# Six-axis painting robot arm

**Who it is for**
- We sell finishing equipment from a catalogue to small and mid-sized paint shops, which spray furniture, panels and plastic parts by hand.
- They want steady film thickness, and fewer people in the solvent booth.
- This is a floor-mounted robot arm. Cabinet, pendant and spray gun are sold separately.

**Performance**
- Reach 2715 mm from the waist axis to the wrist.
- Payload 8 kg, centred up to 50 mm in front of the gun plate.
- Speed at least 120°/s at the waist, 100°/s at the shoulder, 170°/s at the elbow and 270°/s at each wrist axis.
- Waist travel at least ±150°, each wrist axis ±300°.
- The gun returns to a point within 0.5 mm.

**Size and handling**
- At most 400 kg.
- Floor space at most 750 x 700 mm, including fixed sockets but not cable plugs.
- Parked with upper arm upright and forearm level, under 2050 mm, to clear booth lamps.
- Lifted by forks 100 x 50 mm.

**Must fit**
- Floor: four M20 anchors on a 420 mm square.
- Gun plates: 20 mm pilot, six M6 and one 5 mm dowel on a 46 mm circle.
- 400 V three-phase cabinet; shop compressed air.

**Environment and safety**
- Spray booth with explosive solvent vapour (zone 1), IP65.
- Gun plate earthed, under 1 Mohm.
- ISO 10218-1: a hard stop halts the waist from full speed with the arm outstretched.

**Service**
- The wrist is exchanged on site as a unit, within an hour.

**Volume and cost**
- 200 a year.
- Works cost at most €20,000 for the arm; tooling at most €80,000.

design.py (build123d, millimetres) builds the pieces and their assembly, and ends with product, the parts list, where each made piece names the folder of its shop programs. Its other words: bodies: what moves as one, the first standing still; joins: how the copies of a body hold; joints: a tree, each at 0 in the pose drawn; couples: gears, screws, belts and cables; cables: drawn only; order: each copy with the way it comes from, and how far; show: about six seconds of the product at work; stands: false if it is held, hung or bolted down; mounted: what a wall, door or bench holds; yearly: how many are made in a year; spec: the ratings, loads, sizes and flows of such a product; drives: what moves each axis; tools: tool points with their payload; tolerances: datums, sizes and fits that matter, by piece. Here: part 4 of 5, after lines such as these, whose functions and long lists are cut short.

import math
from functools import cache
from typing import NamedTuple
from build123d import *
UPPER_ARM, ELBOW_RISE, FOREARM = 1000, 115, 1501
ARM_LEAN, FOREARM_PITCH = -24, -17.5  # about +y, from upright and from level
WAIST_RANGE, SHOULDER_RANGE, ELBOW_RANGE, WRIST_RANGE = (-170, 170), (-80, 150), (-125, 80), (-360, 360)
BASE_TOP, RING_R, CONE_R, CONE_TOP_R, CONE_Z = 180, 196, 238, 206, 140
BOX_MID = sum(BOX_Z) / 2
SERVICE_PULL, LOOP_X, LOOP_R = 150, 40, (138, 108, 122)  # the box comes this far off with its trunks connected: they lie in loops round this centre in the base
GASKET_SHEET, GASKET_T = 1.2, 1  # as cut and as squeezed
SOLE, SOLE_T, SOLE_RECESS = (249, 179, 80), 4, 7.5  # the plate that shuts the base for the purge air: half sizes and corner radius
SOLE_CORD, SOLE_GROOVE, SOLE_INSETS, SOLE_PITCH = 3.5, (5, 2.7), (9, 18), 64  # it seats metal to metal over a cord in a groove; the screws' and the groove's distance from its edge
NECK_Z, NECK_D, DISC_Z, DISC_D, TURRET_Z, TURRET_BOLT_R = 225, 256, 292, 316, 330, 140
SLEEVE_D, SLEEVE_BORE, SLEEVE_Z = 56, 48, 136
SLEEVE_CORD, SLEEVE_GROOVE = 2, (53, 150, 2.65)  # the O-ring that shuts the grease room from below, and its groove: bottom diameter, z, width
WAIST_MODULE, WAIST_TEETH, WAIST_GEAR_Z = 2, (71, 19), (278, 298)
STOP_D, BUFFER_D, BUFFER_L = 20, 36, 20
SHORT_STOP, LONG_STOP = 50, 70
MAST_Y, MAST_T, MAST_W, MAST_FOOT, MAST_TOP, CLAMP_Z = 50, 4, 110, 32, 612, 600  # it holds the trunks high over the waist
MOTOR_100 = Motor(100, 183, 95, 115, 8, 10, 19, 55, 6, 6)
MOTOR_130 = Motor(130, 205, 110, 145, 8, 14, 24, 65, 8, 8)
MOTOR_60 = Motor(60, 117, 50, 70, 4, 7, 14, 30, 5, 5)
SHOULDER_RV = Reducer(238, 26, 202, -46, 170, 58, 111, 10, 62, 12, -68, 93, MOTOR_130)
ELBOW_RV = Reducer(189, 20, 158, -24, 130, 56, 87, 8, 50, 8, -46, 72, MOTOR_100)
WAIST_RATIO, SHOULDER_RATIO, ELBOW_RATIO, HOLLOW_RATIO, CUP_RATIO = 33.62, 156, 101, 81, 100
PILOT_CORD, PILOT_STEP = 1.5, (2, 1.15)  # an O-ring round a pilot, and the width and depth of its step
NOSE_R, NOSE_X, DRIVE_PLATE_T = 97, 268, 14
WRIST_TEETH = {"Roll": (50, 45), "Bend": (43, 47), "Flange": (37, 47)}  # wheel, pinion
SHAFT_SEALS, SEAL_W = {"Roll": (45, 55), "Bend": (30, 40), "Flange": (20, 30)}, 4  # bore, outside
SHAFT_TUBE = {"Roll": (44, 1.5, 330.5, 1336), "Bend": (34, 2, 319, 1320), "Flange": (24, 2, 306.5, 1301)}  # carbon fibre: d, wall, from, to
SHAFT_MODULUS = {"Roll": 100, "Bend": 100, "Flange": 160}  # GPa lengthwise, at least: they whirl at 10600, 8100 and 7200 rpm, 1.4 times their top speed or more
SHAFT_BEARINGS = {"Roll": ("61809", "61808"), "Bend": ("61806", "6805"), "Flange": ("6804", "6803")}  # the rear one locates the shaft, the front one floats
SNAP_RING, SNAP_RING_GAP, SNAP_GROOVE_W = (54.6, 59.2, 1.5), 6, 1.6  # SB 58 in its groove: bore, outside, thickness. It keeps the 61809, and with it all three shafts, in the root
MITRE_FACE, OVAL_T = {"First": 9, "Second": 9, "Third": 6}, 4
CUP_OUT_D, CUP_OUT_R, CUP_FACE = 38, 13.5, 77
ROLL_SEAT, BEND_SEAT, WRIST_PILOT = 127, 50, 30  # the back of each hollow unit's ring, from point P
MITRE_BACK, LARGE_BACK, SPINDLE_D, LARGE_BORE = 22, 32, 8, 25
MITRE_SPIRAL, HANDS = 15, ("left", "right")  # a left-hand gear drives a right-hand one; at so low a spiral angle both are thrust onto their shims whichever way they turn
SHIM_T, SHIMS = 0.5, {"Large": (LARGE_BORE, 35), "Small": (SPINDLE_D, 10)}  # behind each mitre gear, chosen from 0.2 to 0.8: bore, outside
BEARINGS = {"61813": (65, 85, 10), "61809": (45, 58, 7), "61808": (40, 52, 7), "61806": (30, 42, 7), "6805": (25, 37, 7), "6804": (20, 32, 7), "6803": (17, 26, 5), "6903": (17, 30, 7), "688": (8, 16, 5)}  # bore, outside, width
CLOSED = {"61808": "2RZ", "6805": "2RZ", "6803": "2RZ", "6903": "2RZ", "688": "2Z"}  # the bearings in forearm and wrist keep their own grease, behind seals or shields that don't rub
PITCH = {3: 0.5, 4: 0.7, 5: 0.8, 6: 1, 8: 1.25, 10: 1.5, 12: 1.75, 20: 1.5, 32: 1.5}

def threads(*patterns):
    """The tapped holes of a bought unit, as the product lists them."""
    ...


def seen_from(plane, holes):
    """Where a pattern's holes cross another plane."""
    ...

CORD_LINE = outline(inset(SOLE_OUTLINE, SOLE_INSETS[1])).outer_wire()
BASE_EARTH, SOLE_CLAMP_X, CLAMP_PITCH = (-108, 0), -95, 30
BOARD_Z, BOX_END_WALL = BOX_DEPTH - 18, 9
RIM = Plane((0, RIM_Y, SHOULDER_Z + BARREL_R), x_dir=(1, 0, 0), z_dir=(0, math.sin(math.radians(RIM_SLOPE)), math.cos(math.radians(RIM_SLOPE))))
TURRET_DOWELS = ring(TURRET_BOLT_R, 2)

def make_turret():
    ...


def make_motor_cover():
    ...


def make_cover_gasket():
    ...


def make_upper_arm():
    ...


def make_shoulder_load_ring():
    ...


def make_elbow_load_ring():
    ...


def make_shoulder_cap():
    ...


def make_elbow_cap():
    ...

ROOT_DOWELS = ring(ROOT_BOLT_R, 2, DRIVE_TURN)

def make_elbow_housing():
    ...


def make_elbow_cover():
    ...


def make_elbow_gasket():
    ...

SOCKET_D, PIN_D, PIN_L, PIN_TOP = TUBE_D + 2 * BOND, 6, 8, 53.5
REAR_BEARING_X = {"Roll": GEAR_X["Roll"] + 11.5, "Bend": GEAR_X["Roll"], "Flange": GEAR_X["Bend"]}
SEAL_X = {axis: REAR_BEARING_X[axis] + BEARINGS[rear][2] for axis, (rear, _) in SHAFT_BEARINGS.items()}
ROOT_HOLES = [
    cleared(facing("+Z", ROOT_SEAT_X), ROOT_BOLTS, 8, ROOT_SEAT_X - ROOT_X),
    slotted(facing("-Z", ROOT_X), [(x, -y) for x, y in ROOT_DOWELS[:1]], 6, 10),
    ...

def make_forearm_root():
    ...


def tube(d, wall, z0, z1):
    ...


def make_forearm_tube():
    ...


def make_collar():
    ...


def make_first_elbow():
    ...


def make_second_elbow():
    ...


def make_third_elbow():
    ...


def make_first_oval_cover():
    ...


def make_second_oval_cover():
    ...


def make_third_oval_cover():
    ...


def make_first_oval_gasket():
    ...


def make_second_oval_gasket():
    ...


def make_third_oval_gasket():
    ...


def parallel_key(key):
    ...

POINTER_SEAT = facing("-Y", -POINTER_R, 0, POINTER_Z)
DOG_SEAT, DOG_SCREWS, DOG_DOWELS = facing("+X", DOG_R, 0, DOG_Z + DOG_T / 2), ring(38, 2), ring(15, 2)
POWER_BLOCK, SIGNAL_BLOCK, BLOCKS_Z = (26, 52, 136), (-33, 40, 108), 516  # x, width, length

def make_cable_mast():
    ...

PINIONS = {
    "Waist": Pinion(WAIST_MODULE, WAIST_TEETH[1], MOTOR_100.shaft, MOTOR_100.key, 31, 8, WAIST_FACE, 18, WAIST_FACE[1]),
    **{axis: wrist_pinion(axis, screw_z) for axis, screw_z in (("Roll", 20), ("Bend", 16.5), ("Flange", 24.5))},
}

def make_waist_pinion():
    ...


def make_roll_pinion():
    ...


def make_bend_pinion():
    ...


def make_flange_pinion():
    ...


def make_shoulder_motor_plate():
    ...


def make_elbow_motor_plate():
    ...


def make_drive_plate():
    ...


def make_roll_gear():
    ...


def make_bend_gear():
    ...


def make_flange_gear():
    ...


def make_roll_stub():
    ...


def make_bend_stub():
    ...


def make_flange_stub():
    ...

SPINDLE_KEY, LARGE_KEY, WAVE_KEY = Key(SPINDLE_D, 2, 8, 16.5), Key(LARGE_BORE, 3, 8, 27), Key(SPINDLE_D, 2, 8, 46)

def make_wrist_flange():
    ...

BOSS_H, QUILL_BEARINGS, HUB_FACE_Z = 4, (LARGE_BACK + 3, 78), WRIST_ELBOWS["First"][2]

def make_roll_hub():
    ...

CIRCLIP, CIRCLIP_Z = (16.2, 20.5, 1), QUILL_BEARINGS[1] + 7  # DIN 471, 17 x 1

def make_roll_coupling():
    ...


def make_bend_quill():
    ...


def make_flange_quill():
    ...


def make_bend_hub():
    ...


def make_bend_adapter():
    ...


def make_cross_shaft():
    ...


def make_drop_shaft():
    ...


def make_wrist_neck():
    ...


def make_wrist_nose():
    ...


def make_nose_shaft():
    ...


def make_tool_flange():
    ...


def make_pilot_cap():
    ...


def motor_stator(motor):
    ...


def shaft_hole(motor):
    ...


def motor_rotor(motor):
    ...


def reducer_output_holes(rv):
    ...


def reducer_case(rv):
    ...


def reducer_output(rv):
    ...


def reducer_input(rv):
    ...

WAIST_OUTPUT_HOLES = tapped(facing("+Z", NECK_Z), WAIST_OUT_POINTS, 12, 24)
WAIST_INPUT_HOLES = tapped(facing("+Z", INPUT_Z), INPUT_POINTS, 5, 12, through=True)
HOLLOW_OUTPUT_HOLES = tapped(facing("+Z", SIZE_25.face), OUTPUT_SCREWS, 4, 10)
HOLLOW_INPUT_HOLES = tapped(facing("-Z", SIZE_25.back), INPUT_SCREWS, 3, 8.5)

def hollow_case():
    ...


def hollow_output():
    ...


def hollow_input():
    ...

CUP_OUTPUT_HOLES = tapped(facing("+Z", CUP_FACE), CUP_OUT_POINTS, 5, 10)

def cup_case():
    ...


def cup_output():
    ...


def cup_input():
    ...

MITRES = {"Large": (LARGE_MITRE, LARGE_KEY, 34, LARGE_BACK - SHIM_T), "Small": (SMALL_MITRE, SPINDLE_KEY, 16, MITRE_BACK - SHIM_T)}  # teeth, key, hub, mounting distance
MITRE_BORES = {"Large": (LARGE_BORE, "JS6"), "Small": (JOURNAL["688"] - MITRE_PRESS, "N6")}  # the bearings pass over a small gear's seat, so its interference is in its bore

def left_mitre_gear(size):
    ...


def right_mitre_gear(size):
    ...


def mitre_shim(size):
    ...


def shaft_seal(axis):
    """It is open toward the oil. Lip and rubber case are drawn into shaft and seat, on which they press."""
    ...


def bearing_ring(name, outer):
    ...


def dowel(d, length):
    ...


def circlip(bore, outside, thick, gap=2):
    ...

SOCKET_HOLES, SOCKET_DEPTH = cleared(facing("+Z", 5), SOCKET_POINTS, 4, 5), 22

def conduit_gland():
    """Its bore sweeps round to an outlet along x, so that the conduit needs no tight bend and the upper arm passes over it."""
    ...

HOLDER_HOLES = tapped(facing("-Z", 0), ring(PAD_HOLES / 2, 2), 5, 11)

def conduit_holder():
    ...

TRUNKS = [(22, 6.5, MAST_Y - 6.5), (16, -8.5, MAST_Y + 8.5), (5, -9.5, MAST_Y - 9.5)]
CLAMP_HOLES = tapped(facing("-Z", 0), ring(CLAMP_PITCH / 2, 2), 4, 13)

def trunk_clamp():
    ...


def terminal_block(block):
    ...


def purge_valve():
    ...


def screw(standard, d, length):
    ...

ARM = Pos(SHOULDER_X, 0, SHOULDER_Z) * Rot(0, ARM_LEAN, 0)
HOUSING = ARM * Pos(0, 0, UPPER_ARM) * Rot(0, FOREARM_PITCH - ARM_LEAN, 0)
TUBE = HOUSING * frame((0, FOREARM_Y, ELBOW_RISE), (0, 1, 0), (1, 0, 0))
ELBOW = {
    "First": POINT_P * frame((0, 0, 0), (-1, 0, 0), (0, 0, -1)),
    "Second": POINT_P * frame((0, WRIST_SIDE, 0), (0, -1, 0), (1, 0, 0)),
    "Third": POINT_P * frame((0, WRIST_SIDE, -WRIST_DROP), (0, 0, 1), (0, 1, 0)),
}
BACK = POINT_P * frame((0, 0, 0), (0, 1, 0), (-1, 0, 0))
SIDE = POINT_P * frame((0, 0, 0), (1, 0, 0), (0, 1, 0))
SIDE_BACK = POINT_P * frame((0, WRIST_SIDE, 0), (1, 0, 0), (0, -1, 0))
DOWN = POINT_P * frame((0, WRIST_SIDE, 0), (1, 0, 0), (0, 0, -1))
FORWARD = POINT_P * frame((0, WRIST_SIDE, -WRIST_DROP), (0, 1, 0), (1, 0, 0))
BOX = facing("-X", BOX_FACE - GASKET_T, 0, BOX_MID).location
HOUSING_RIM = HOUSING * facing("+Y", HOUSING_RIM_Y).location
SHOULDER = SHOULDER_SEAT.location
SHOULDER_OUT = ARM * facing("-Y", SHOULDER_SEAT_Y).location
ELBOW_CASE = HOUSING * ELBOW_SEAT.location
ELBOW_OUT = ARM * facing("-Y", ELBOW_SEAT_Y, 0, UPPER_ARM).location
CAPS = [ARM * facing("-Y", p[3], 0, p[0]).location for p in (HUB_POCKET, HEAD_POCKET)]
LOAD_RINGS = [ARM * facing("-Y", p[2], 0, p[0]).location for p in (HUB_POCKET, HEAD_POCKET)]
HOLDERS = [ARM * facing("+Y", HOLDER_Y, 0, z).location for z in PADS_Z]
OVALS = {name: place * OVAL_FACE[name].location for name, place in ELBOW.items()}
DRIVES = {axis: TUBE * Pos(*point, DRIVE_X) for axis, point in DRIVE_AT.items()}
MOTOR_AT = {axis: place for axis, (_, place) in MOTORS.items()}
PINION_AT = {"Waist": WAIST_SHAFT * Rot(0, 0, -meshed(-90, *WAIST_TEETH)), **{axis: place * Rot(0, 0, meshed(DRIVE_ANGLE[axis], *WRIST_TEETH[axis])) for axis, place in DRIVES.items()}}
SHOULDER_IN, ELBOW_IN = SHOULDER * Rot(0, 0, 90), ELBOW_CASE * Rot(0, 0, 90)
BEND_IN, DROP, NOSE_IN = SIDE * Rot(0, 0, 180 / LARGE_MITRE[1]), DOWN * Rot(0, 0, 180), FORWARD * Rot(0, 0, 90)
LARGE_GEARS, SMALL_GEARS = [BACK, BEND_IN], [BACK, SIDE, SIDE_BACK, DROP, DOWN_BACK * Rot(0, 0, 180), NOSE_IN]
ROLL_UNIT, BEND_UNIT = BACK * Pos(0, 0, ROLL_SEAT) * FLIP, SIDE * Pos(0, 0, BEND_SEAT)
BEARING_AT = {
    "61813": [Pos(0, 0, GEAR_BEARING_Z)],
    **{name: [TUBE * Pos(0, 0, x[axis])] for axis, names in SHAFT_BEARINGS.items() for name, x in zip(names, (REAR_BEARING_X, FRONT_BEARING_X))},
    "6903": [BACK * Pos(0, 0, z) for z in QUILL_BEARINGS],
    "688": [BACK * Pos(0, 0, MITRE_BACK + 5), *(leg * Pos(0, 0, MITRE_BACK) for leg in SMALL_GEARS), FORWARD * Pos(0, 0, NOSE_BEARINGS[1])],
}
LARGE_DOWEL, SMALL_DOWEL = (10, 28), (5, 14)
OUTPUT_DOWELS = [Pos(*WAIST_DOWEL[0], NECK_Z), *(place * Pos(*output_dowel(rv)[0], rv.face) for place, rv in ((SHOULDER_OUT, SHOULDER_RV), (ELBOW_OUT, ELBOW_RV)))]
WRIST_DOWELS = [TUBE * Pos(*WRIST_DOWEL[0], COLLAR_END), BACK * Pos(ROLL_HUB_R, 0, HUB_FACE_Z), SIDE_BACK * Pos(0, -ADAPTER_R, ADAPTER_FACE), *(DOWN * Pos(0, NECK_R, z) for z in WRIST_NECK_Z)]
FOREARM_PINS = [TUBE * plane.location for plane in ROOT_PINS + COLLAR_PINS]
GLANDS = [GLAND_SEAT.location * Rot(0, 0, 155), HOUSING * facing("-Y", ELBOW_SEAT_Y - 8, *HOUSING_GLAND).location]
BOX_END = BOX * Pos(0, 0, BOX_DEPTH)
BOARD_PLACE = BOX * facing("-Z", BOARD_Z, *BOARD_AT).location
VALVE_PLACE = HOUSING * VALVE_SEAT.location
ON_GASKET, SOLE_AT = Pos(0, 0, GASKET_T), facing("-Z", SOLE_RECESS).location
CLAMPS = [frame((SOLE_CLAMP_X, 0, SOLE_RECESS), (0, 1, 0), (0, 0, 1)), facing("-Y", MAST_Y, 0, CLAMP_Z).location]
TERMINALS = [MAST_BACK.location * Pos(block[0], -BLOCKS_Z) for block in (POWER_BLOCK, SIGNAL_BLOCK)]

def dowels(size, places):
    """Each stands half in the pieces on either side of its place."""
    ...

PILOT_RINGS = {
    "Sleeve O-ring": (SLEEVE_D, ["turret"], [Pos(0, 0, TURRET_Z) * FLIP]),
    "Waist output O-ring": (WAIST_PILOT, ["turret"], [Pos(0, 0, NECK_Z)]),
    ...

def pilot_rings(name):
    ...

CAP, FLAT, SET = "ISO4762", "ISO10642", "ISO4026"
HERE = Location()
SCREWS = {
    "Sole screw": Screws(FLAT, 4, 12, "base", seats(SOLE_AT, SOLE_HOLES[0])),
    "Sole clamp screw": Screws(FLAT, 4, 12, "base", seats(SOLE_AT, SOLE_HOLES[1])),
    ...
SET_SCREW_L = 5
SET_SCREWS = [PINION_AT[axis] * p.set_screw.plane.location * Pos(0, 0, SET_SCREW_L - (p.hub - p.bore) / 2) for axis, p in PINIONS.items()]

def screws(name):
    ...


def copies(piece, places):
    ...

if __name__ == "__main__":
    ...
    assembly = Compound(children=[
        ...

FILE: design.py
        *pilot_rings("Sleeve O-ring"),  # Sleeve O-ring
        *pilot_rings("Waist output O-ring"),  # Waist output O-ring
        *pilot_rings("Waist case O-ring"),  # Waist case O-ring
        *pilot_rings("Shoulder case O-ring"),  # Shoulder case O-ring
        *pilot_rings("Elbow case O-ring"),  # Elbow case O-ring
        *pilot_rings("Small motor O-ring"),  # Small motor O-ring
        *pilot_rings("Large motor O-ring"),  # Large motor O-ring
        *dowels(LARGE_DOWEL, [Pos(*point, TURRET_Z) for point in TURRET_DOWELS]),  # Turret dowel
        *dowels(LARGE_DOWEL, OUTPUT_DOWELS),  # Output dowel
        HERE * make_turret(),  # Turret-1
        RIM.location * make_cover_gasket(),  # Cover gasket-1
        HERE * make_motor_cover(),  # Motor cover-1
        HERE * make_cable_mast(),  # Cable mast-1
        *copies(trunk_clamp(), CLAMPS),  # Trunk clamp
        TERMINALS[0] * terminal_block(POWER_BLOCK),  # Terminal block-1
        TERMINALS[1] * terminal_block(SIGNAL_BLOCK),  # Signal terminal block-1
        *copies(conduit_gland(), GLANDS),  # Conduit gland
        *copies(conduit_holder(), HOLDERS),  # Conduit holder
        *copies(motor_stator(MOTOR_100), [MOTOR_AT["Waist"], MOTOR_AT["Elbow"]]),  # Servo 2 kW stator
        *copies(motor_rotor(MOTOR_100), [PINION_AT["Waist"], MOTOR_AT["Elbow"]]),  # Servo 2 kW rotor
        PINION_AT["Waist"] * make_waist_pinion(),  # Waist pinion-1
        SHOULDER * make_shoulder_motor_plate(),  # Shoulder motor plate-1
        *pilot_rings("Shoulder O-ring"),  # Shoulder O-ring
        MOTOR_AT["Shoulder"] * motor_stator(MOTOR_130),  # Servo 3 kW stator-1
        MOTOR_AT["Shoulder"] * motor_rotor(MOTOR_130),  # Servo 3 kW rotor-1
        SHOULDER * reducer_case(SHOULDER_RV),  # Shoulder reducer case-1
        SHOULDER_IN * reducer_input(SHOULDER_RV),  # Shoulder reducer input-1
        SHOULDER_OUT * reducer_output(SHOULDER_RV),  # Shoulder reducer output-1
        ARM * make_upper_arm(),  # Upper arm-1
        LOAD_RINGS[0] * make_shoulder_load_ring(),  # Shoulder load ring-1
        LOAD_RINGS[1] * make_elbow_load_ring(),  # Elbow load ring-1
        CAPS[0] * make_shoulder_cap(),  # Shoulder cap-1
        CAPS[1] * make_elbow_cap(),  # Elbow cap-1
        ELBOW_OUT * reducer_output(ELBOW_RV),  # Elbow reducer output-1
        ELBOW_CASE * reducer_case(ELBOW_RV),  # Elbow reducer case-1
        ELBOW_IN * reducer_input(ELBOW_RV),  # Elbow reducer input-1
        ELBOW_CASE * make_elbow_motor_plate(),  # Elbow motor plate-1
        *pilot_rings("Elbow O-ring"),  # Elbow O-ring
        HOUSING * make_elbow_housing(),  # Elbow housing-1
        HOUSING_RIM * make_elbow_gasket(),  # Elbow gasket-1
        HOUSING_RIM * ON_GASKET * make_elbow_cover(),  # Elbow cover-1
        VALVE_PLACE * purge_valve(),  # Purge valve-1
        TUBE * make_drive_plate(),  # Drive plate-1
        *pilot_rings("Drive plate O-ring"),  # Drive plate O-ring
        *pilot_rings("Wrist motor O-ring"),  # Wrist motor O-ring
        *copies(dowel(6, 30), [TUBE * Pos(*point, NOSE_X - 8) for point in ROOT_DOWELS]),  # Root dowel
        *copies(motor_stator(MOTOR_60), [MOTOR_AT[axis] for axis in DRIVES]),  # Servo 400 W stator
        *copies(motor_rotor(MOTOR_60), [PINION_AT[axis] for axis in DRIVES]),  # Servo 400 W rotor
        PINION_AT["Roll"] * make_roll_pinion(),  # Roll pinion-1
        PINION_AT["Bend"] * make_bend_pinion(),  # Bend pinion-1
        PINION_AT["Flange"] * make_flange_pinion(),  # Flange pinion-1
        *copies(screw(SET, 4, SET_SCREW_L), SET_SCREWS),  # Pinion set screw
        TUBE * make_forearm_root(),  # Forearm root-1
        TUBE * make_forearm_tube(),  # Forearm tube-1
        TUBE * make_collar(),  # Collar-1
        *copies(dowel(PIN_D, PIN_L), [place * Pos(0, 0, -PIN_L) for place in FOREARM_PINS]),  # Forearm pin
        TUBE * make_roll_gear(),  # Roll gear-1
        TUBE * Pos(0, 0, SEAL_X["Roll"]) * shaft_seal("Roll"),  # Roll seal-1
        TUBE * tube(*SHAFT_TUBE["Roll"]),  # Roll tube-1
        TUBE * make_roll_stub(),  # Roll stub-1
        TUBE * Pos(0, 0, REAR_BEARING_X["Roll"] - SNAP_RING[2]) * circlip(*SNAP_RING, SNAP_RING_GAP),  # Root snap ring-1
        TUBE * make_bend_gear(),  # Bend gear-1
        TUBE * Pos(0, 0, SEAL_X["Bend"]) * shaft_seal("Bend"),  # Bend seal-1
        TUBE * tube(*SHAFT_TUBE["Bend"]),  # Bend tube-1
        TUBE * make_bend_stub(),  # Bend stub-1
        TUBE * make_flange_gear(),  # Flange gear-1
        TUBE * Pos(0, 0, SEAL_X["Flange"]) * shaft_seal("Flange"),  # Flange seal-1
        TUBE * tube(*SHAFT_TUBE["Flange"]),  # Flange tube-1
        TUBE * make_flange_stub(),  # Flange stub-1
        *dowels(SMALL_DOWEL, WRIST_DOWELS),  # Wrist dowel
        BACK * make_wrist_flange(),  # Wrist flange-1
        *copies(hollow_case(), [ROLL_UNIT, BEND_UNIT]),  # Wrist reducer case
        *copies(hollow_output(), [ROLL_UNIT, BEND_UNIT]),  # Wrist reducer output
        *copies(hollow_input(), [ROLL_UNIT, BEND_IN * Pos(0, 0, BEND_SEAT)]),  # Wrist reducer input
        BACK * make_roll_coupling(),  # Roll coupling-1
        BACK * make_roll_hub(),  # Roll hub-1
        BACK * make_bend_quill(),  # Bend quill-1
        BACK * Pos(0, 0, CIRCLIP_Z) * circlip(*CIRCLIP),  # Circlip-1
        BACK * make_flange_quill(),  # Flange quill-1
        *copies(left_mitre_gear("Large"), LARGE_GEARS[::2]),  # Large left mitre gear
        *copies(right_mitre_gear("Large"), LARGE_GEARS[1::2]),  # Large right mitre gear
        *copies(mitre_shim("Large"), LARGE_GEARS),  # Large mitre shim
        *copies(parallel_key(LARGE_KEY), [leg * LARGE_KEY.seat.location for leg in LARGE_GEARS]),  # Bend key
        *copies(left_mitre_gear("Small"), SMALL_GEARS[::2]),  # Small left mitre gear
        *copies(right_mitre_gear("Small"), SMALL_GEARS[1::2]),  # Small right mitre gear
        *copies(mitre_shim("Small"), SMALL_GEARS),  # Small mitre shim
        *copies(parallel_key(SPINDLE_KEY), [*(leg * SPINDLE_KEY.seat.location for leg in SMALL_GEARS), NOSE_IN * WAVE_KEY.seat.location]),  # Mitre key
        ELBOW["First"] * make_first_elbow(),  # First elbow-1
        OVALS["First"] * make_first_oval_gasket(),  # First oval gasket-1
        OVALS["First"] * ON_GASKET * make_first_oval_cover(),  # First oval cover-1
        BEND_IN * make_bend_hub(),  # Bend hub-1
        SIDE * make_cross_shaft(),  # Cross shaft-1
        SIDE_BACK * make_bend_adapter(),  # Bend adapter-1
        ELBOW["Second"] * make_second_elbow(),  # Second elbow-1
        OVALS["Second"] * make_second_oval_gasket(),  # Second oval gasket-1
        OVALS["Second"] * ON_GASKET * make_second_oval_cover(),  # Second oval cover-1
        DOWN * make_wrist_neck(),  # Wrist neck-1
        DROP * make_drop_shaft(),  # Drop shaft-1
        ELBOW["Third"] * make_third_elbow(),  # Third elbow-1
        OVALS["Third"] * make_third_oval_gasket(),  # Third oval gasket-1
        OVALS["Third"] * ON_GASKET * make_third_oval_cover(),  # Third oval cover-1
        *copies(screw(SET, 4, OVAL_T), [place * Pos(0, 0, GASKET_T + OVAL_T) for place in OVALS.values()]),  # Oval grease plug
        FORWARD * make_wrist_nose(),  # Wrist nose-1
        NOSE_IN * make_nose_shaft(),  # Nose shaft-1
        NOSE_IN * cup_case(),  # Flange reducer case-1
        NOSE_IN * cup_input(),  # Flange reducer input-1
        FORWARD * cup_output(),  # Flange reducer output-1
        FORWARD * make_tool_flange(),  # Tool flange-1
        FORWARD * make_pilot_cap(),  # Pilot cap-1
        *copies(bearing_ring("61813", False), BEARING_AT["61813"]),  # Bearing 61813 inner
        *copies(bearing_ring("61813", True), BEARING_AT["61813"]),  # Bearing 61813 outer
        *copies(bearing_ring("61809", False), BEARING_AT["61809"]),  # Bearing 61809 inner
        *copies(bearing_ring("61809", True), BEARING_AT["61809"]),  # Bearing 61809 outer
        *copies(bearing_ring("61808", False), BEARING_AT["61808"]),  # Bearing 61808 inner
        *copies(bearing_ring("61808", True), BEARING_AT["61808"]),  # Bearing 61808 outer
        *copies(bearing_ring("61806", False), BEARING_AT["61806"]),  # Bearing 61806 inner
        *copies(bearing_ring("61806", True), BEARING_AT["61806"]),  # Bearing 61806 outer
        *copies(bearing_ring("6805", False), BEARING_AT["6805"]),  # Bearing 6805 inner
        *copies(bearing_ring("6805", True), BEARING_AT["6805"]),  # Bearing 6805 outer
        *copies(bearing_ring("6804", False), BEARING_AT["6804"]),  # Bearing 6804 inner
        *copies(bearing_ring("6804", True), BEARING_AT["6804"]),  # Bearing 6804 outer
        *copies(bearing_ring("6803", False), BEARING_AT["6803"]),  # Bearing 6803 inner
        *copies(bearing_ring("6803", True), BEARING_AT["6803"]),  # Bearing 6803 outer
        *copies(bearing_ring("6903", False), BEARING_AT["6903"]),  # Bearing 6903 inner
        *copies(bearing_ring("6903", True), BEARING_AT["6903"]),  # Bearing 6903 outer
        *copies(bearing_ring("688", False), BEARING_AT["688"]),  # Bearing 688 inner
        *copies(bearing_ring("688", True), BEARING_AT["688"]),  # Bearing 688 outer
        *screws("Sole screw"),  # Sole screw
        *screws("Sole clamp screw"),  # Sole clamp screw
        *screws("Waist case screw"),  # Waist case screw
        *screws("Stop block screw"),  # Stop block screw
        *screws("Box screw"),  # Box screw
        *screws("Socket screw"),  # Socket screw
        *screws("Port plug"),  # Port plug
        *screws("Earth screw"),  # Earth screw
        *screws("Base earth screw"),  # Base earth screw
        *screws("Board screw"),  # Board screw
        *screws("Centre gear screw"),  # Centre gear screw
        *screws("Waist output screw"),  # Waist output screw
        *screws("Sleeve screw"),  # Sleeve screw
        *screws("Turret screw"),  # Turret screw
        *screws("Dog screw"),  # Dog screw
        *screws("Pointer screw"),  # Pointer screw
        *screws("Turret earth screw"),  # Turret earth screw
        *screws("Waist grease plug"),  # Waist grease plug
        *screws("Waist motor screw"),  # Waist motor screw
        *screws("Neck earth screw"),  # Neck earth screw
        *screws("Mast screw"),  # Mast screw
        *screws("Mast clamp screw"),  # Mast clamp screw
        *screws("Turret terminal screw"),  # Turret terminal screw
        *screws("Shoulder plate screw"),  # Shoulder plate screw
        *screws("Shoulder grease plug"),  # Shoulder grease plug
        *screws("Shoulder case screw"),  # Shoulder case screw
        *screws("Shoulder motor screw"),  # Shoulder motor screw
        *screws("Motor cover screw"),  # Motor cover screw
        *screws("Shoulder input screw"),  # Shoulder input screw
        *screws("Shoulder output screw"),  # Shoulder output screw
        *screws("Elbow output screw"),  # Elbow output screw
        *screws("Holder screw"),  # Holder screw
        *screws("Arm earth screw"),  # Arm earth screw
        *screws("Hub cap screw"),  # Hub cap screw
        *screws("Elbow input screw"),  # Elbow input screw
        *screws("Elbow plate screw"),  # Elbow plate screw
        *screws("Elbow grease plug"),  # Elbow grease plug
        *screws("Elbow case screw"),  # Elbow case screw
        *screws("Elbow motor screw"),  # Elbow motor screw
        *screws("Housing earth screw"),  # Housing earth screw
        *screws("Wrist motor screw"),  # Wrist motor screw
        *screws("Root screw"),  # Root screw
        *screws("Root oil plug"),  # Root oil plug
        *screws("Forearm earth screw"),  # Forearm earth screw
        *screws("Valve screw"),  # Valve screw
        *screws("Elbow cover screw"),  # Elbow cover screw
        *screws("Wrist screw"),  # Wrist screw
        *screws("Roll ring screw"),  # Roll ring screw
        *screws("Coupling screw"),  # Coupling screw
        *screws("Roll output screw"),  # Roll output screw
        *screws("Roll hub screw"),  # Roll hub screw
        *screws("Bend ring screw"),  # Bend ring screw
        *screws("First oval screw"),  # First oval screw
        *screws("Bend hub screw"),  # Bend hub screw
        *screws("Bend output screw"),  # Bend output screw
        *screws("Adapter screw"),  # Adapter screw
        *screws("Wrist neck screw"),  # Wrist neck screw
        *screws("Nose screw"),  # Nose screw
        *screws("Second oval screw"),  # Second oval screw
        *screws("Third oval screw"),  # Third oval screw
        *screws("Wave generator screw"),  # Wave generator screw
        *screws("Tool flange screw"),  # Tool flange screw
    ])


# ================================================================ product
def at(place, *point):
    return [round(v, 3) for v in (place * Pos(*point or (0, 0, 0))).position]


def way(place, length=1, local=(0, 0, 1)):
    """A direction of a place, its z unless another is given."""
    return [round(length * (b - a), 6) for a, b in zip(place.position, (place * Pos(*local)).position)]


def every(name, count=None):
    return [f"{name}-{k + 1}" for k in range(count or len(SCREWS[name].places))]


def one(*names):
    return [name if name[-1].isdigit() and "-" in name[-3:] else f"{name}-1" for name in names]


def inner(name, *numbers):
    return [f"Bearing {name} inner-{n}" for n in numbers]


def outer(name, *numbers):
    return [f"Bearing {name} outer-{n}" for n in numbers]


def bearing(name, number):
    return inner(name, number) + outer(name, number)


GREEN, GREY, DARK = "#62bb10 paint", "#8a8a88 paint", "#45433a paint"
# The aluminium castings come from the foundry in the T6 temper.
CAST, BAR, SHEET, GEAR_STEEL = "aluminium A356", "aluminium 6061-T6", "aluminium 5052-H32", "case-hardening steel 16MnCr5"
TEMPERED = "alloy steel 42CrMo4"  # bought quenched and tempered to 30 HRC
MADE = [
    ("ductile iron", GREEN, ["Base"]),
    (CAST, GREEN, ["Connector box", "Turret", "Upper arm", "Elbow housing", "Elbow cover", "Forearm root"]),
    (CAST, GREY, ["Motor cover"]),
    (CAST, DARK, ["First elbow", "Second elbow", "Third elbow"]),
    (BAR, GREEN, ["Neck", "Drive plate", "Forearm tube", "Collar"]),
    (BAR, DARK, ["Wrist flange", "Wrist neck"]),
    (BAR, "aluminium", ["Shoulder motor plate", "Elbow motor plate", "Wrist nose"]),
    (SHEET, GREEN, ["Sole plate", "Shoulder cap", "Elbow cap"]),
    (SHEET, DARK, ["First oval cover", "Second oval cover", "Third oval cover"]),
    ("structural steel S355", GREEN, ["Stop block"]),
    ("mild steel S235", "zinc steel", ["Cable mast"]),
    ("mild steel S235", GREEN, ["Zero pointer"]),
    (TEMPERED, GREEN, ["Waist dog"]),
    ("steel C45", "steel", ["Shoulder load ring", "Elbow load ring", "Roll hub", "Bend hub", "Bend adapter"]),
    (TEMPERED, "steel", [*(f"{axis} stub" for axis in DRIVES), "Roll coupling", "Bend quill", "Flange quill", "Cross shaft", "Drop shaft", "Nose shaft"]),
    ("stainless steel 303", "stainless steel", ["Tool flange", "Pilot cap"]),
    (GEAR_STEEL, "steel", ["Centre gear", "Waist pinion"]),
    # The wrist's spur gears are fast and lightly loaded (flanks 350 MPa rated, 610 at peak), so their teeth stay as they are hobbed: no quench moves them, and only the wheels' journals are nitrided.
    (TEMPERED, "steel", [f"{axis} {wheel}" for axis in DRIVES for wheel in ("pinion", "gear")]),
    ("acetal (POM)", "white plastic", ["Cable sleeve"]),
    ("rubber NBR", "black rubber", ["Box gasket", "Cover gasket", "Elbow gasket", "First oval gasket", "Second oval gasket", "Third oval gasket"]),
    ("FR4", "green plastic", ["Battery board"]),
]


def unit(name, bought, outside="black paint", **parts):
    """The parts of a bought unit, each with its grams and its tapped holes."""
    return {f"{name} {part}": {"bought": bought, "material": "steel", "finish": outside if part in ("stator", "case") else "steel", "grams": grams, "threads": threads(*holes)} for part, (grams, *holes) in parts.items()}


def screwed_in(bought, d, length, grams, finish):
    return {"bought": bought, "material": "brass", "finish": finish, "grams": grams, "threads": [{"male": True, "d": d, "pitch": PITCH[d], "from": [0, 0, 0], "to": [0, 0, -length]}]}


def bearing_name(name):
    if name in CLOSED:
        clearance = " with clearance C3" if name == "688" else ""
        return "deep-groove ball bearing {}-{}{}, greased for life, {} x {} x {}".format(name, CLOSED[name], clearance, *BEARINGS[name])
    return f"BEARING {name}" if len(name) < 5 else "deep-groove ball bearing {}, {} x {} x {}".format(name, *BEARINGS[name])


def steel(bought, **more):
    return {"bought": bought, "material": "steel", "finish": "steel", **more}


PIECES = {
    **{name: {"folder": name.lower().replace(" ", "_"), "material": material, "finish": finish} for material, finish, names in MADE for name in names},
    **{name: {"bought": f"{row.standard} M{row.d}x{row.length}"} for name, row in SCREWS.items()},
    **{f"Bearing {name} {side}": steel(bearing_name(name)) for name in BEARINGS for side in ("inner", "outer")},
    **unit("Servo 2 kW", "AC servo motor 400 V 2 kW, 6.37 N m, 3000 rpm rated and 5000 at most, 100 frame, with shaft seal, 24 V brake and absolute encoder with heat sensor", stator=(5000,), rotor=(1600, shaft_hole(MOTOR_100))),

    **unit("Servo 3 kW", "AC servo motor 400 V 3 kW, 14.3 N m, 2000 rpm rated and 3000 at most, 130 frame, with shaft seal, 24 V brake and absolute encoder with heat sensor", stator=(8200,), rotor=(2800, shaft_hole(MOTOR_130))),
    **unit("Servo 400 W", "AC servo motor 230 V 400 W, 1.27 N m, 3000 rpm rated and 6000 at most, 60 frame, with shaft seal, 24 V brake and absolute encoder with heat sensor", stator=(1300,), rotor=(400, shaft_hole(MOTOR_60))),
    **unit("Waist reducer", f"hollow cycloidal reducer of the RV-155C class, {WAIST_RATIO}:1, with seals and main bearings for a moment of 4000 N m", GREEN, case=(7200,), output=(21500, WAIST_OUTPUT_HOLES), input=(1500, WAIST_INPUT_HOLES)),
    **unit("Shoulder reducer", f"cycloidal reducer of the RV-160N class, {SHOULDER_RATIO}:1, with seal and main bearings", GREEN, case=(7000,), output=(14500, reducer_output_holes(SHOULDER_RV)), input=(600,)),
    **unit("Elbow reducer", f"cycloidal reducer of the RV-80N class, {ELBOW_RATIO}:1, with seal and main bearings", GREEN, case=(2800,), output=(6500, reducer_output_holes(ELBOW_RV)), input=(500,)),
    **unit("Wrist reducer", f"hollow-shaft strain wave reducer size 25, {HOLLOW_RATIO}:1, 82 N m rated and 178 peak, with cross-roller bearing and FKM seals", case=(900,), output=(850, HOLLOW_OUTPUT_HOLES), input=(350, HOLLOW_INPUT_HOLES)),
    **unit("Flange reducer", f"strain wave reducer size 17, {CUP_RATIO}:1, 31 N m rated and 70 peak, with cross-roller bearing and FKM seal", case=(350,), output=(250, CUP_OUTPUT_HOLES), input=(80,)),
    **{
        f"{size} {hand} mitre gear": steel(f"case-hardened and ground spiral mitre gear, {hand} hand {MITRE_SPIRAL} degrees, module {gear[0]}, {gear[1]} teeth, mounting distance {back}, bore {key.shaft} {MITRE_BORES[size][1]} with keyway")
        for size, (gear, key, _, back) in MITRES.items() for hand in HANDS
    },
    **{f"{size} mitre shim": steel(f"shim ring {bore} x {outside} x {SHIM_T}, from a set of 0.2 to 0.8 in steps of 0.02") for size, (bore, outside) in SHIMS.items()},
    **{f"{axis} seal": {"bought": f"FKM rotary shaft seal {bore} x {outside} x {SEAL_W}", "material": "rubber FKM", "finish": "brown rubber"} for axis, (bore, outside) in SHAFT_SEALS.items()},
    **{
        f"{axis} tube": {
            "bought": f"carbon fibre shaft tube {d} x {wall} x {end - start:g}, 80 % lengthwise and 20 % at 45 degrees, axial modulus {SHAFT_MODULUS[axis]} GPa or more, straight within 0.2",
            "material": "carbon fibre", "finish": "black plastic", "grams": round(0.0016 * math.pi * (d - wall) * wall * (end - start)),
        }
        for axis, (d, wall, start, end) in SHAFT_TUBE.items()
    },
    "Power socket": {"bought": "heavy-duty bulkhead socket size 24 B, IP65, coded, with modules for 9 poles of 690 V 40 A, 24 poles of 400 V 10 A and earth", "material": "aluminium", "finish": GREY, "grams": 520},
    "Signal socket": {"bought": "heavy-duty bulkhead socket size 24 B, IP65, coded, 40 poles of 250 V 10 A and screen", "material": "aluminium", "finish": GREY, "grams": 420},
    "Switch socket": screwed_in("blue circular socket M20 for an intrinsically safe circuit, 4 poles, 30 V 1 A, keyed", 20, 9, 35, "nickel"),
    "Purge inlet": screwed_in("push-in air fitting M20 for 16 mm hose", 20, 9, 45, "nickel"),
    "Conduit gland": screwed_in("swivelling 90 degree conduit gland M32 for NW29 conduit, with cable grip", 32, 14, 160, "black paint"),
    "Conduit holder": {"bought": "holder for NW29 conduit", "material": "aluminium", "finish": "aluminium", "grams": 80, "threads": threads(HOLDER_HOLES)},
    "Trunk clamp": {"bought": "cable clamp on a spacer, for three cables of 22, 16 and 5", "material": "PA6-GF30", "finish": "black plastic", "grams": 80, "threads": threads(CLAMP_HOLES)},
    "Earth nut": {"bought": "ISO4032 M6"},
    "Terminal block": {"bought": "three-tier plug-in terminal block, 36 poles at 7.62 pitch, 600 V 32 A, keyed plugs", "material": "PA6", "finish": "grey plastic", "grams": 380},
    "Signal terminal block": {"bought": "three-tier plug-in terminal block, 48 poles at 5.08 pitch, 160 V 8 A, keyed plugs", "material": "PA6", "finish": "green plastic", "grams": 160},
    "Purge valve": {"bought": "purge outlet valve with gasket, spark guard and intrinsically safe pressure and flow switches 8 V", "material": "aluminium", "finish": GREEN, "grams": 180},
    "Buffer": {"bought": f"polyurethane bush 90 Shore A, {STOP_D} x {BUFFER_D} x {BUFFER_L}", "material": "TPU", "finish": "#62bb10 plastic"},
    **{f"{name} stop pin": steel(f"hardened pull dowel ISO 8735 {STOP_D} x {length}") for name, length in (("Short", SHORT_STOP), ("Long", LONG_STOP))},
    **{name: {"bought": f"ORING {bore}x{PILOT_CORD}"} for name, (bore, _, _) in PILOT_RINGS.items()},
    "Sleeve foot O-ring": {"bought": f"ORING {SLEEVE_GROOVE[0]}x{SLEEVE_CORD}"},
    "Sole cord": {"bought": f"NBR sealing cord {SOLE_CORD} mm, 70 Shore A, vulcanised endless, {CORD_LINE.length:.0f} long", "material": "rubber NBR", "finish": "black rubber"},
    **{f"{name} dowel": {"bought": "ISO2338 {}x{}".format(*LARGE_DOWEL)} for name in ("Turret", "Output")},
    **{f"{name} dowel": steel("hardened dowel ISO 8734 {} x {}".format(*LARGE_DOWEL)) for name in ("Stop block", "Dog")},
    "Root dowel": {"bought": "ISO2338 6x30"},
    "Wrist dowel": {"bought": "ISO2338 {}x{}".format(*SMALL_DOWEL)},
    "Forearm pin": {"bought": f"ISO2338 {PIN_D}x{PIN_L}"},
    "Pinion set screw": {"bought": f"ISO4026 M4x{SET_SCREW_L}"},
    "Oval grease plug": {"bought": f"ISO4026 M4x{OVAL_T}"},
    "Circlip": steel("circlip DIN 471 17 x 1", flexible=True),
    "Root snap ring": steel("snap ring for bores SB 58 x 1.5, spring steel"),
    **{name: steel(f"parallel key DIN 6885 A {key.width} x {key.width} x {key.length}") for name, key in (("Bend key", LARGE_KEY), ("Mitre key", SPINDLE_KEY))},
}

SERVO = {"Waist": "Servo 2 kW {}-1", "Shoulder": "Servo 3 kW {}-1", "Elbow": "Servo 2 kW {}-2", **{axis: f"Servo 400 W {{}}-{k + 1}" for k, axis in enumerate(DRIVES)}}
REDUCER = {**{axis: f"{axis} reducer {{}}-1" for axis in SERVO}, "Roll": "Wrist reducer {}-1", "Bend": "Wrist reducer {}-2"}
CASE, INPUT, OUTPUT = ({axis: name.format(part) for axis, name in REDUCER.items()} for part in ("case", "input", "output"))
SET_SCREW = dict(zip(PINIONS, every("Pinion set screw", len(PINIONS))))
# Each stop of axes 2 and 3: its pin, its buffer, and the piece that holds the pin
STOPS = list(zip([*every("Long stop pin", 2), *every("Short stop pin", 2)], every("Buffer", 4), one("Turret", "Turret", "Elbow housing", "Elbow housing")))


def servo(axis):
    return [SERVO[axis].format(part) for part in ("stator", "rotor")]


def reducer(axis):
    return [CASE[axis], INPUT[axis], OUTPUT[axis]]


def mitre(number, size="Small", key="Mitre key"):
    """A mitre gear, counted from the motor on, with its key and its shim."""
    return [f"{size} {HANDS[(number - 1) % 2]} mitre gear-{(number + 1) // 2}", f"{key}-{number}", f"{size} mitre shim-{number}"]


def large_mitre(number):
    return mitre(number, "Large", "Bend key")


def long_shaft(axis):
    return one(f"{axis} gear", f"{axis} tube", f"{axis} stub")


def oval_lid(name):
    return one(f"{name} oval gasket", f"{name} oval cover", f"Oval grease plug-{list(OVALS).index(name) + 1}")


BODIES = {
    "base": one("Base", CASE["Waist"]),
    "turret": [
        *one("Neck", "Turret", OUTPUT["Waist"], "Output dowel", "Cable sleeve", "Waist dog", *STOPS[0][:2], *STOPS[1][:2], "Cover gasket", "Motor cover", "Cable mast", "Trunk clamp-2", "Terminal block", "Signal terminal block", "Conduit gland"),
        *one("Sleeve foot O-ring", "Zero pointer", "Shoulder motor plate", CASE["Shoulder"]), *every("Turret dowel", 2), *every("Dog dowel", 2), servo("Waist")[0], servo("Shoulder")[0],
    ],
    "centre gear": one("Centre gear", INPUT["Waist"]),
    "shoulder rotor": [servo("Shoulder")[1], INPUT["Shoulder"]],
    "upper arm": one("Upper arm", OUTPUT["Shoulder"], OUTPUT["Elbow"], "Output dowel-2", "Output dowel-3", "Shoulder load ring", "Elbow load ring", "Shoulder cap", "Elbow cap", *every("Conduit holder", 2)),
    "forearm": [
        *one("Elbow housing", CASE["Elbow"], "Elbow motor plate", "Elbow gasket", "Elbow cover", "Purge valve", *STOPS[2][:2], *STOPS[3][:2], "Conduit gland-2", "Drive plate", "Forearm root", "Forearm tube", "Collar"),
        *one("Roll seal", "Root snap ring", "Wrist flange", "Wrist dowel", CASE["Roll"]), *every("Root dowel", 2), *every("Forearm pin", 4), servo("Elbow")[0], *(servo(axis)[0] for axis in DRIVES),
    ],
    "elbow rotor": [servo("Elbow")[1], INPUT["Elbow"]],
    **{f"{axis.lower()} rotor": [servo(axis)[1], f"{axis} pinion-1", SET_SCREW[axis]] for axis in PINIONS},
    "roll shaft": [*long_shaft("Roll"), *one("Bend seal", "Roll coupling"), INPUT["Roll"]],
    "bend shaft": [*long_shaft("Bend"), *one("Flange seal", "Bend quill", "Circlip"), *large_mitre(1)],
    "flange shaft": [*long_shaft("Flange"), "Flange quill-1", *mitre(1)],
    "first elbow": [*one("First elbow", "Roll hub", "Wrist dowel-2", OUTPUT["Roll"], CASE["Bend"]), *oval_lid("First")],
    "bend hub": ["Bend hub-1", INPUT["Bend"], *large_mitre(2)],
    "second elbow": [*one("Second elbow", "Bend adapter", OUTPUT["Bend"], "Wrist neck", "Third elbow", "Wrist nose", CASE["Flange"]), *every("Wrist dowel", 5)[2:], *oval_lid("Second"), *oval_lid("Third")],
    "cross shaft": ["Cross shaft-1", *mitre(2), *mitre(3)],
    "drop shaft": ["Drop shaft-1", *mitre(4), *mitre(5)],
    "nose shaft": ["Nose shaft-1", *mitre(6), "Mitre key-7", INPUT["Flange"]],
    "tool flange": one("Tool flange", "Pilot cap", OUTPUT["Flange"]),
}
for screw_name, screw_row in SCREWS.items():
    BODIES[screw_row.body] += every(screw_name)
for ring_name, (_, ring_bodies, _) in PILOT_RINGS.items():
    for ring_body, ring_copy in zip(ring_bodies, every(ring_name, len(ring_bodies))):
        BODIES[ring_body].append(ring_copy)

# Each bearing: the shaft that is pressed into it, the piece round it, and how its outer ring is held in its sliding seat: by retaining compound, or left to float
BEARING_SEATS = {
    "61813": [("Centre gear", "Neck", None)],
    "61809": [("Roll gear", "Forearm root", "glue")],
    "61808": [("Roll stub", "Collar", None)],
    "61806": [("Bend gear", "Roll gear", "glue")],
    "6805": [("Bend stub", "Roll stub", None)],
    "6804": [("Flange gear", "Bend gear", "glue")],
    "6803": [("Flange stub", "Bend stub", None)],
    "6903": [("Bend quill", "Roll hub", join) for join in ("glue", None)],
    # An outer ring that turns would creep, so both are held there.
    "688": [(*pair, join) for *pair, second in (("Flange quill", "Bend quill", "glue"), ("Cross shaft", "Bend hub", "glue"), ("Drop shaft", "Wrist neck", None), ("Nose shaft", "Wrist nose", None)) for join in ("glue", second)],
}
RINGS = [(ring_copy, f"{piece}-1", join) for name, rows in BEARING_SEATS.items() for n, row in enumerate(rows, 1) for ring_copy, piece, join in zip(bearing(name, n), row, ("press", row[2]))]
for ring_copy, ring_seat, _ in RINGS:
    next(body for body in BODIES.values() if ring_seat in body).append(ring_copy)

SPINDLES = one("Flange quill", "Cross shaft", "Cross shaft", "Drop shaft", "Drop shaft", "Nose shaft")
JOINS = [
    *(list(row) for row in RINGS if row[2]),
    *([copy, shaft, "press"] for n, shaft in enumerate(SPINDLES, 1) for copy in mitre(n)[:2]),
    *([copy, shaft, "press"] for n, shaft in enumerate(one("Bend quill", "Bend hub"), 1) for copy in large_mitre(n)[:2]),
    *([*one(*pair), "press"] for pair in (("Mitre key-7", "Nose shaft"), ("Wrist nose", "Third elbow"), ("Pilot cap", "Tool flange"))),
    *([*one(f"{axis} seal", BEARING_SEATS[rear][0][1]), "press"] for axis, (rear, _) in SHAFT_BEARINGS.items()),
    [*one("Root snap ring", "Forearm root"), "snap"],
    *([pin, other, "press"] for pin, *others in STOPS for other in others),
    *([pin, "Neck-1", "press"] for pin in every("Turret dowel", 2)),
    *([pin, piece, "press"] for pin in every("Dog dowel", 2) for piece in one("Neck", "Waist dog")),
    *([pin, piece, "press"] for pin in every("Stop block dowel", 2) for piece in one("Base", "Stop block")),
    *([pin, "Elbow housing-1", "press"] for pin in every("Root dowel", 2)),
    *([pin, OUTPUT[axis], "press"] for pin, axis in zip(every("Output dowel", 3), ("Waist", "Shoulder", "Elbow"))),
    *([pin, piece, "press"] for pin, piece in zip(every("Wrist dowel", 5), one("Collar", "Roll hub", "Bend adapter", "Wrist neck", "Wrist neck"))),
    # Structural epoxy, cured cold in the jigs, on faces that are degreased and abraded
    *([f"{axis} tube-1", f"{axis} {end}-1", "glue"] for axis in DRIVES for end in ("gear", "stub")),
    *(["Forearm tube-1", end, "glue"] for end in one("Forearm root", "Collar")),
    *([pin, end, "glue"] for pin, end in zip(every("Forearm pin", 4), one("Forearm root", "Forearm root", "Collar", "Collar"))),
]


def hinge(name, on, moves, place, limits=None, z=0, sense=1):
    return {"name": name, "type": "hinge", "on": on, "moves": moves, "at": at(place, 0, 0, z), "axis": way(place, sense), **({"range": list(limits)} if limits else {})}


ELBOW_POSE = FOREARM_PITCH - ARM_LEAN
JOINTS = [
    hinge("waist", "base", "turret", HERE, WAIST_RANGE, NECK_Z),
    hinge("shoulder", "turret", "upper arm", SHOULDER, [a - ARM_LEAN for a in SHOULDER_RANGE], sense=-1),
    hinge("elbow", "upper arm", "forearm", ELBOW_CASE, [a - ELBOW_POSE for a in ELBOW_RANGE], sense=-1),
    hinge("roll", "forearm", "first elbow", TUBE, WRIST_RANGE, FOREARM - ROLL_SEAT + 17),
    hinge("bend", "first elbow", "second elbow", SIDE, WRIST_RANGE, BEND_SEAT + 17),
    hinge("flange", "second elbow", "tool flange", FORWARD, WRIST_RANGE, CUP_FACE - 13),
    hinge("centre gear", "turret", "centre gear", HERE, z=NECK_Z),
    *(hinge(f"{axis.lower()} rotor", "turret" if axis in ("Waist", "Shoulder") else "forearm", f"{axis.lower()} rotor", place, z=-20) for axis, place in MOTOR_AT.items()),
    hinge("roll shaft", "forearm", "roll shaft", TUBE, z=REAR_BEARING_X["Roll"] + 3),
    hinge("bend shaft", "first elbow", "bend shaft", TUBE, z=FOREARM - QUILL_BEARINGS[0] - 3),
    hinge("flange shaft", "bend shaft", "flange shaft", TUBE, z=FOREARM - MITRE_BACK - 3),
    hinge("bend hub", "first elbow", "bend hub", SIDE, z=BEND_SEAT),
    hinge("cross shaft", "bend hub", "cross shaft", SIDE, z=MITRE_BACK + 3),
    hinge("drop shaft", "second elbow", "drop shaft", DOWN, z=MITRE_BACK + 3),
    hinge("nose shaft", "second elbow", "nose shaft", FORWARD, z=MITRE_BACK + 3),
]


def couple(follows, drive, ratio, between, **more):
    return {"follows": follows, "drive": drive, "ratio": ratio, "between": one(*between), **more}


def reduced(follows, drive, ratio, axis):
    return couple(follows, drive, ratio, [INPUT[axis], OUTPUT[axis]], unit=True)


COUPLES = [
    reduced("centre gear", "waist", round(WAIST_RATIO - 1, 2), "Waist"),  # its hinge turns with the output
    couple("waist rotor", "centre gear", WAIST_TEETH[0] / WAIST_TEETH[1], ["Waist pinion", "Centre gear"]),
    reduced("shoulder rotor", "shoulder", -SHOULDER_RATIO, "Shoulder"),
    reduced("elbow rotor", "elbow", ELBOW_RATIO, "Elbow"),
    reduced("roll shaft", "roll", HOLLOW_RATIO, "Roll"),
    reduced("bend hub", "bend", HOLLOW_RATIO, "Bend"),
    reduced("nose shaft", "flange", -CUP_RATIO, "Flange"),
    couple("bend shaft", "bend hub", 1, [large_mitre(1)[0], large_mitre(2)[0]]),
    couple("drop shaft", "nose shaft", 1, [mitre(5)[0], mitre(6)[0]]),
    couple("cross shaft", "drop shaft", 1, [mitre(3)[0], mitre(4)[0]]),
    couple("flange shaft", "cross shaft", 1, [mitre(1)[0], mitre(2)[0]]),
    *(couple(f"{axis.lower()} rotor", f"{axis.lower()} shaft", -wheel / pinion_teeth, [f"{axis} pinion", f"{axis} gear"]) for axis, (wheel, pinion_teeth) in WRIST_TEETH.items()),
]

# Rated torque: the motor's through its gearing, at 76 to 86 % in the cycloidal reducers and at most 54 % in the wrist, and no more than the reducer's own rating.
# With all three wrist axes at full speed their motors make 5900, 4900 and 4000 rpm.
DRIVEN = [
    {"joint": "waist", "by": servo("Waist"), "rated": 650, "peak": 1950, "speed": 140, "brake": True},
    {"joint": "shoulder", "by": servo("Shoulder"), "rated": 1600, "peak": 2500, "speed": 112, "brake": True},  # the controller caps the peak, for the waist's bearing; the reducer would bear 4000
    {"joint": "elbow", "by": servo("Elbow"), "rated": 515, "peak": 1540, "speed": 196, "brake": True},
    {"joint": "roll", "by": servo("Roll"), "rated": 52, "peak": 150, "speed": 392, "brake": True},
    {"joint": "bend", "by": servo("Bend"), "rated": 50, "peak": 140, "speed": 392, "brake": True, "with": "roll"},
    {"joint": "flange", "by": servo("Flange"), "rated": 28, "peak": 60, "speed": 300, "brake": True, "with": "bend"},  # it turns with the roll too
]


def put(names, place=HERE, travel=60):
    """A step that comes in along a place's z, from behind it if the travel is negative."""
    names = [names] if isinstance(names, str) else names
    return {"put": [n if n[0] == "@" else one(n)[0] for n in names], "from": way(place, math.copysign(1, travel)), "travel": abs(travel)}


def drive_in(name, travel=None):
    row = SCREWS[name]
    return put(every(name), row.places[0], travel or row.length + 40)


def moved(names, place, *moves):
    """A step that leaves its place by several moves, each in the place's own axes."""
    return {"put": [n if n[0] == "@" else one(n)[0] for n in names], "path": [way(place, 1, move) for move in moves]}


def group(name, first, *steps):
    return {"group": name, "steps": [{"put": [first] if isinstance(first, str) and first[0] == "@" else one(*[first] if isinstance(first, str) else first)}, *steps]}


def keyed(gear, key, shim, leg, travel=-50):
    return [put(shim, leg, travel), moved([key], leg, (4, 0, 0), (0, 0, travel)), put(gear, leg, travel)]


def keyed_gear(number):
    return keyed(*mitre(number), SMALL_GEARS[number - 1])


def spindle(name, number, leg):
    """A spindle gets its first bearing, and slides into its housing with it; the second is then pressed on by its inner ring."""
    return group(name.lower(), name, put(bearing("688", number), leg, -40))


def bonded_shaft(axis, travel=40):
    """Both bearings and the seal go on before the ends go into the tube; the cured shaft is balanced to G 6.3."""
    (gear, shaft_tube, stub_end), (rear, front), name = long_shaft(axis), SHAFT_BEARINGS[axis], axis.lower()
    return [
        group(f"{name} wheel", gear, put(bearing(rear, 1), TUBE, 60), put(f"{axis} seal", TUBE, 60)), group(f"{name} stub", stub_end, put(bearing(front, 1), TUBE, travel)),
        group(f"{name} shaft", shaft_tube, put(f"@{name} wheel", TUBE, -travel), put(f"@{name} stub", TUBE, travel)),
    ]


def dowelled(axis, parts, number, place):
    """A reducer gets its dowel on the bench, with the anvil under its output, so that no force goes through its main bearings."""
    return group(f"{axis.lower()} reducer", parts, put(f"Output dowel-{number}", place))


def geared_motor(axis, place):
    """The reducer's input gear is screwed to the motor's shaft on the bench."""
    return group(f"{axis.lower()} motor", servo(axis), put(INPUT[axis], place, 80), drive_in(f"{axis} input screw", 80))


def closed(name):
    gasket, cover, plug = oval_lid(name)
    return [put(gasket, OVALS[name]), put(cover, OVALS[name]), drive_in(f"{name} oval screw"), put(plug, OVALS[name])]


def pinned(axis):
    place = PINION_AT[axis]
    return [put(f"{axis} pinion", place, 80), moved([SET_SCREW[axis]], place, (-70, 0, 0))]


def stops(place, *numbers):
    return [put([STOPS[n][k] for n in numbers], place) for k in (0, 1)]


def from_the_side(name, place, holes, back):
    """Screws round the forearm, which come in radially and then go along it."""
    return [moved([copy], place, (0, 0, back), (*(v * 1.6 for v in point), 0)) for copy, point in zip(every(name), seen_from(Plane.XY, holes))]


def one_by_one(name):
    """Screws that point in different ways."""
    return [put(copy, place) for copy, place in zip(every(name), SCREWS[name].places)]


ORDER = [
    {"put": ["Base-1"]},
    group("sole", "Sole plate", put("Trunk clamp-1"), drive_in("Sole clamp screw")),
    put("Sole cord", SOLE_AT), put("@sole", SOLE_AT, 100), drive_in("Sole screw"), drive_in("Base earth screw"),
    dowelled("Waist", reducer("Waist"), 1, HERE), put("Waist case O-ring"), put("@waist reducer", HERE, 100), drive_in("Waist case screw", 120),
    put("Centre gear"), drive_in("Centre gear screw"), put(bearing("61813", 1)), put("Waist output O-ring", HERE, 130),
    put(every("Stop block dowel", 2)), put("Stop block"), drive_in("Stop block screw"),
    group(
        "turret", "Neck", *one_by_one("Waist grease plug"), put("Sleeve O-ring"), put("Cable sleeve", HERE, 220), drive_in("Sleeve screw"), put("Sleeve foot O-ring", HERE, -30), put("Small motor O-ring-1"), put(every("Turret dowel", 2)), drive_in("Neck earth screw"),
        put("Turret"), drive_in("Turret screw", 130), put(every("Dog dowel", 2), DOG_SEAT.location), put("Waist dog", DOG_SEAT.location, 80), drive_in("Dog screw"), put("Zero pointer", POINTER_SEAT.location, 80), drive_in("Pointer screw"),
    ),
    put("@turret", HERE, 220), drive_in("Waist output screw", 550),
    group("waist motor", servo("Waist"), *pinned("Waist")),
    put("@waist motor", HERE, 480), drive_in("Waist motor screw", 450),
    group("shoulder plate", "Shoulder motor plate", put("Shoulder O-ring", SHOULDER, -30), drive_in("Shoulder grease plug")),
    dowelled("Shoulder", [CASE["Shoulder"], OUTPUT["Shoulder"]], 2, SHOULDER),
    put("@shoulder plate", SHOULDER, 130), drive_in("Shoulder plate screw", 400), put("Shoulder case O-ring", SHOULDER), put("@shoulder reducer", SHOULDER, 130), drive_in("Shoulder case screw"),
    geared_motor("Shoulder", SHOULDER), put("Large motor O-ring", SHOULDER, -400), put("@shoulder motor", SHOULDER, -450), drive_in("Shoulder motor screw", 400),
    group("mast", "Cable mast", put("Trunk clamp-2", CLAMPS[1]), drive_in("Mast clamp screw")),
    put("@mast", HERE, 420), drive_in("Mast screw", 420), put(["Terminal block", "Signal terminal block"], TERMINALS[0], 120), drive_in("Turret terminal screw", 120),
    *stops(SHOULDER, 0, 1), put("Conduit gland-1", GLANDS[0]), drive_in("Turret earth screw"),
    group("upper arm", "Upper arm", *(moved([name], ARM, (0, 1, 0), (0, 0, along), (0, -140, 0)) for name, along in zip(every("Conduit holder", 2), (-90, 88))), drive_in("Holder screw")),
    put("@upper arm", SHOULDER, 80), put("Shoulder load ring", SHOULDER, 170), drive_in("Shoulder output screw", 220), put("Shoulder cap", SHOULDER, 130), drive_in("Arm earth screw", 130),
    group("elbow plate", "Elbow motor plate", put("Elbow O-ring", ELBOW_CASE, -30), drive_in("Elbow grease plug")),
    dowelled("Elbow", [CASE["Elbow"], OUTPUT["Elbow"]], 3, ELBOW_CASE), geared_motor("Elbow", ELBOW_CASE),
    *(group(f"{axis.lower()} motor", servo(axis), *pinned(axis)) for axis in DRIVES),
    group("wrist drives", "Drive plate", put("Drive plate O-ring", TUBE), put(every("Wrist motor O-ring", 3), TUBE, -60), *(put(f"@{axis.lower()} motor", TUBE, -180) for axis in DRIVES), drive_in("Wrist motor screw", 150)),
    *(step for axis in DRIVES for step in bonded_shaft(axis)),
    group(
        "tube", "Forearm tube", put("Forearm root", TUBE, -110), put("Collar", TUBE), *(put(pin, place) for pin, place in zip(every("Forearm pin", 4), FOREARM_PINS)), *one_by_one("Forearm earth screw"), *one_by_one("Root oil plug"),
        put("@roll shaft", TUBE, -1100), put("Root snap ring", TUBE, -60), put("@bend shaft", TUBE, -1100), put("@flange shaft", TUBE, -1100), put("Wrist dowel-1", TUBE),
    ),
    group(
        "forearm", "Elbow housing", *stops(ELBOW_CASE, 2, 3),
        put("@elbow plate", ELBOW_CASE, 90), drive_in("Elbow plate screw", 220), put("Elbow case O-ring", ELBOW_CASE), put("@elbow reducer", ELBOW_CASE, 90), drive_in("Elbow case screw"),
        put("Small motor O-ring-2", ELBOW_CASE, -220), put("@elbow motor", ELBOW_CASE, -280), drive_in("Elbow motor screw", 220), drive_in("Housing earth screw"),
        put("Conduit gland-2", GLANDS[1]), put("Purge valve", VALVE_PLACE), drive_in("Valve screw"),
        # Each wheel meets only its own pinion, and is rocked into mesh from its shaft's front end.
        put(every("Root dowel", 2), TUBE), put("@wrist drives", TUBE, 160), put("@tube", TUBE, 60), *from_the_side("Root screw", TUBE, ROOT_HOLES[0], 120),
    ),
    put("@forearm", ELBOW_CASE, -80), put("Elbow load ring", ELBOW_CASE, 120), drive_in("Elbow output screw", 160), put("Elbow cap", ELBOW_CASE, 80), drive_in("Hub cap screw", 130),
    # The wrist is four cartridges that are built and tried on the bench; all their press fits are made there.
    # Each mitre mesh is set by its shims: the cartridges first go into the elbows without gears, a gauge in the oval opening measures from each gear's seat to the crossing shaft,
    # and the shim makes up the gear's mounting distance. Before the ovals are shut, a dial must read 0.04 to 0.10 of backlash, and marking paste show contact at mid-face.
    group("flange quill", "Flange quill", put(bearing("688", 1), BACK, -40), put(bearing("688", 2), BACK, -40), *keyed_gear(1)),
    group("quills", "Bend quill", put(bearing("6903", 1), BACK, 170), *keyed(*large_mitre(1), BACK), put("@flange quill", BACK, -210)),
    group("roll hub", "Roll hub", put("@quills", BACK, -190), put(bearing("6903", 2), BACK, 130), put("Circlip", BACK, 130), put("Wrist dowel-2", BACK, -70)),
    group("roll unit", reducer("Roll"), put("Roll coupling", BACK), drive_in("Coupling screw"), put("Wrist flange", BACK, -60), drive_in("Roll ring screw"), put("@roll hub", BACK, -160), drive_in("Roll output screw", 90)),
    spindle("Cross shaft", 3, SIDE), spindle("Drop shaft", 5, DOWN), spindle("Nose shaft", 7, FORWARD),
    group("bend adapter", "Bend adapter", put("Wrist dowel-3", SIDE)),
    group(
        "bend unit", reducer("Bend"), put("Bend hub", SIDE, -90), drive_in("Bend hub screw"), *keyed(*large_mitre(2), BEND_IN), put("@cross shaft", SIDE, -110), put(bearing("688", 4), SIDE),
        *keyed_gear(2), *keyed_gear(3), put("@bend adapter", SIDE), drive_in("Bend output screw"),
    ),
    group("wrist neck", "Wrist neck", put("@drop shaft", DOWN, -120), put(bearing("688", 6), DOWN), *keyed_gear(4), *keyed_gear(5), put("Wrist dowel-4", DOWN, -70), put("Wrist dowel-5", DOWN)),
    group("nose", "Wrist nose", put("@nose shaft", FORWARD, -60), put(bearing("688", 8), FORWARD), *keyed_gear(6), moved(["Mitre key-7"], NOSE_IN, (4, 0, 0), (0, 0, 40))),
    group("third elbow", "Third elbow", put("@nose", FORWARD), put(reducer("Flange"), FORWARD), drive_in("Nose screw"), drive_in("Wave generator screw"), put("Tool flange", FORWARD), drive_in("Tool flange screw"), put("Pilot cap", FORWARD)),
    put("@roll unit", TUBE, 130), drive_in("Wrist screw", 110), put("First elbow", TUBE, 90), drive_in("Roll hub screw", 140), put("@bend unit", SIDE, 90), drive_in("Bend ring screw", 90),
    put("Second elbow", SIDE, 70), drive_in("Adapter screw", 100), put("@wrist neck", DOWN, 70), put("@third elbow", DOWN, 60), drive_in("Wrist neck screw", 170),
    *(step for name in OVALS for step in closed(name)),
    put("Elbow gasket", HOUSING_RIM), put("Elbow cover", HOUSING_RIM), drive_in("Elbow cover screw", 200),
    put("Cover gasket", RIM.location, 300), put("Motor cover", RIM.location, 300), drive_in("Motor cover screw", 260),
    group(
        "box", "Connector box", put(["Power socket", "Signal socket", "Switch socket", "Purge inlet"], BOX), drive_in("Socket screw"), drive_in("Port plug"), drive_in("Earth screw"), put("Earth nut", BOX, -100),
        put("Battery board", BOARD_PLACE, 100), drive_in("Board screw", 110),
    ),
    # The box is wired while it lies behind the base, and comes off as far again for a new cell; the trunks' loops give the length.
    put("Box gasket", BOX, SERVICE_PULL), put("@box", BOX, SERVICE_PULL), drive_in("Box screw"),
]


def via(body, place, point, heading):
    """A point of a cable and its direction there, in a place's own axes."""
    return [body, at(place, *point), way(place, 1 / Vector(heading).length, heading)]


def cable(d, finish, *points):
    return {"d": d, "finish": finish, "through": list(points)}


def in_turret(*ways):
    return [via("turret", HERE, *row) for row in ways]


def in_housing(*ways):
    return [via("forearm", HOUSING, *row) for row in ways]


def service_loop(number, start):
    """From the duct once round the base's room, and down to the clamp's height."""
    (_, y, z), r = TRUNKS[number], LOOP_R[number]
    low, back, turn = SOLE_RECESS + z, SOLE_CLAMP_X - 10, (r + y) / 2
    rows = [
        ((-RING_R, start, BOX_MID), (1, 0, 0)), ((LOOP_X, r, BOX_MID), (1, 0, 0)), ((LOOP_X + r, 0, (BOX_MID + low) / 2), (0, -1, -0.15)),
        ((LOOP_X, -r, low), (-1, 0, 0)), ((back, -r, low), (-1, 0, 0)), ((back - turn, y - turn, low), (0, 1, 0)),
    ]
    return [via("base", HERE, *row) for row in rows]


def trunk(number, finish, socket, *beyond):
    """From a socket by its loop to the base's clamp, up the waist sleeve to the mast's clamp, and on."""
    (d, x, z), y = TRUNKS[number], socket[0]
    dz = z - MAST_Y
    rise = [via("base", CLAMPS[0], (x, side, z), (0, -1, 0)) for side in (10, -10)] + [via("base", HERE, (-dz, x, SLEEVE_Z), (0, 0, 1)), via("turret", HERE, (-dz, x, TURRET_Z + 10), (0, 0, 1))]
    crossing = in_turret(((-20, -20, 470), (-1, 1, 12))) * (x != -dz)
    held = [via("turret", CLAMPS[1], (x, side, z), (0, 1, 0)) for side in (-10, 10)]
    inward = SOCKET_DEPTH if y else BOX_END_WALL
    return cable(d, finish, via("base", BOX_END, (*socket, -inward), (0, 0, -1)), *service_loop(number, y), *rise, *crossing, *held, *beyond)
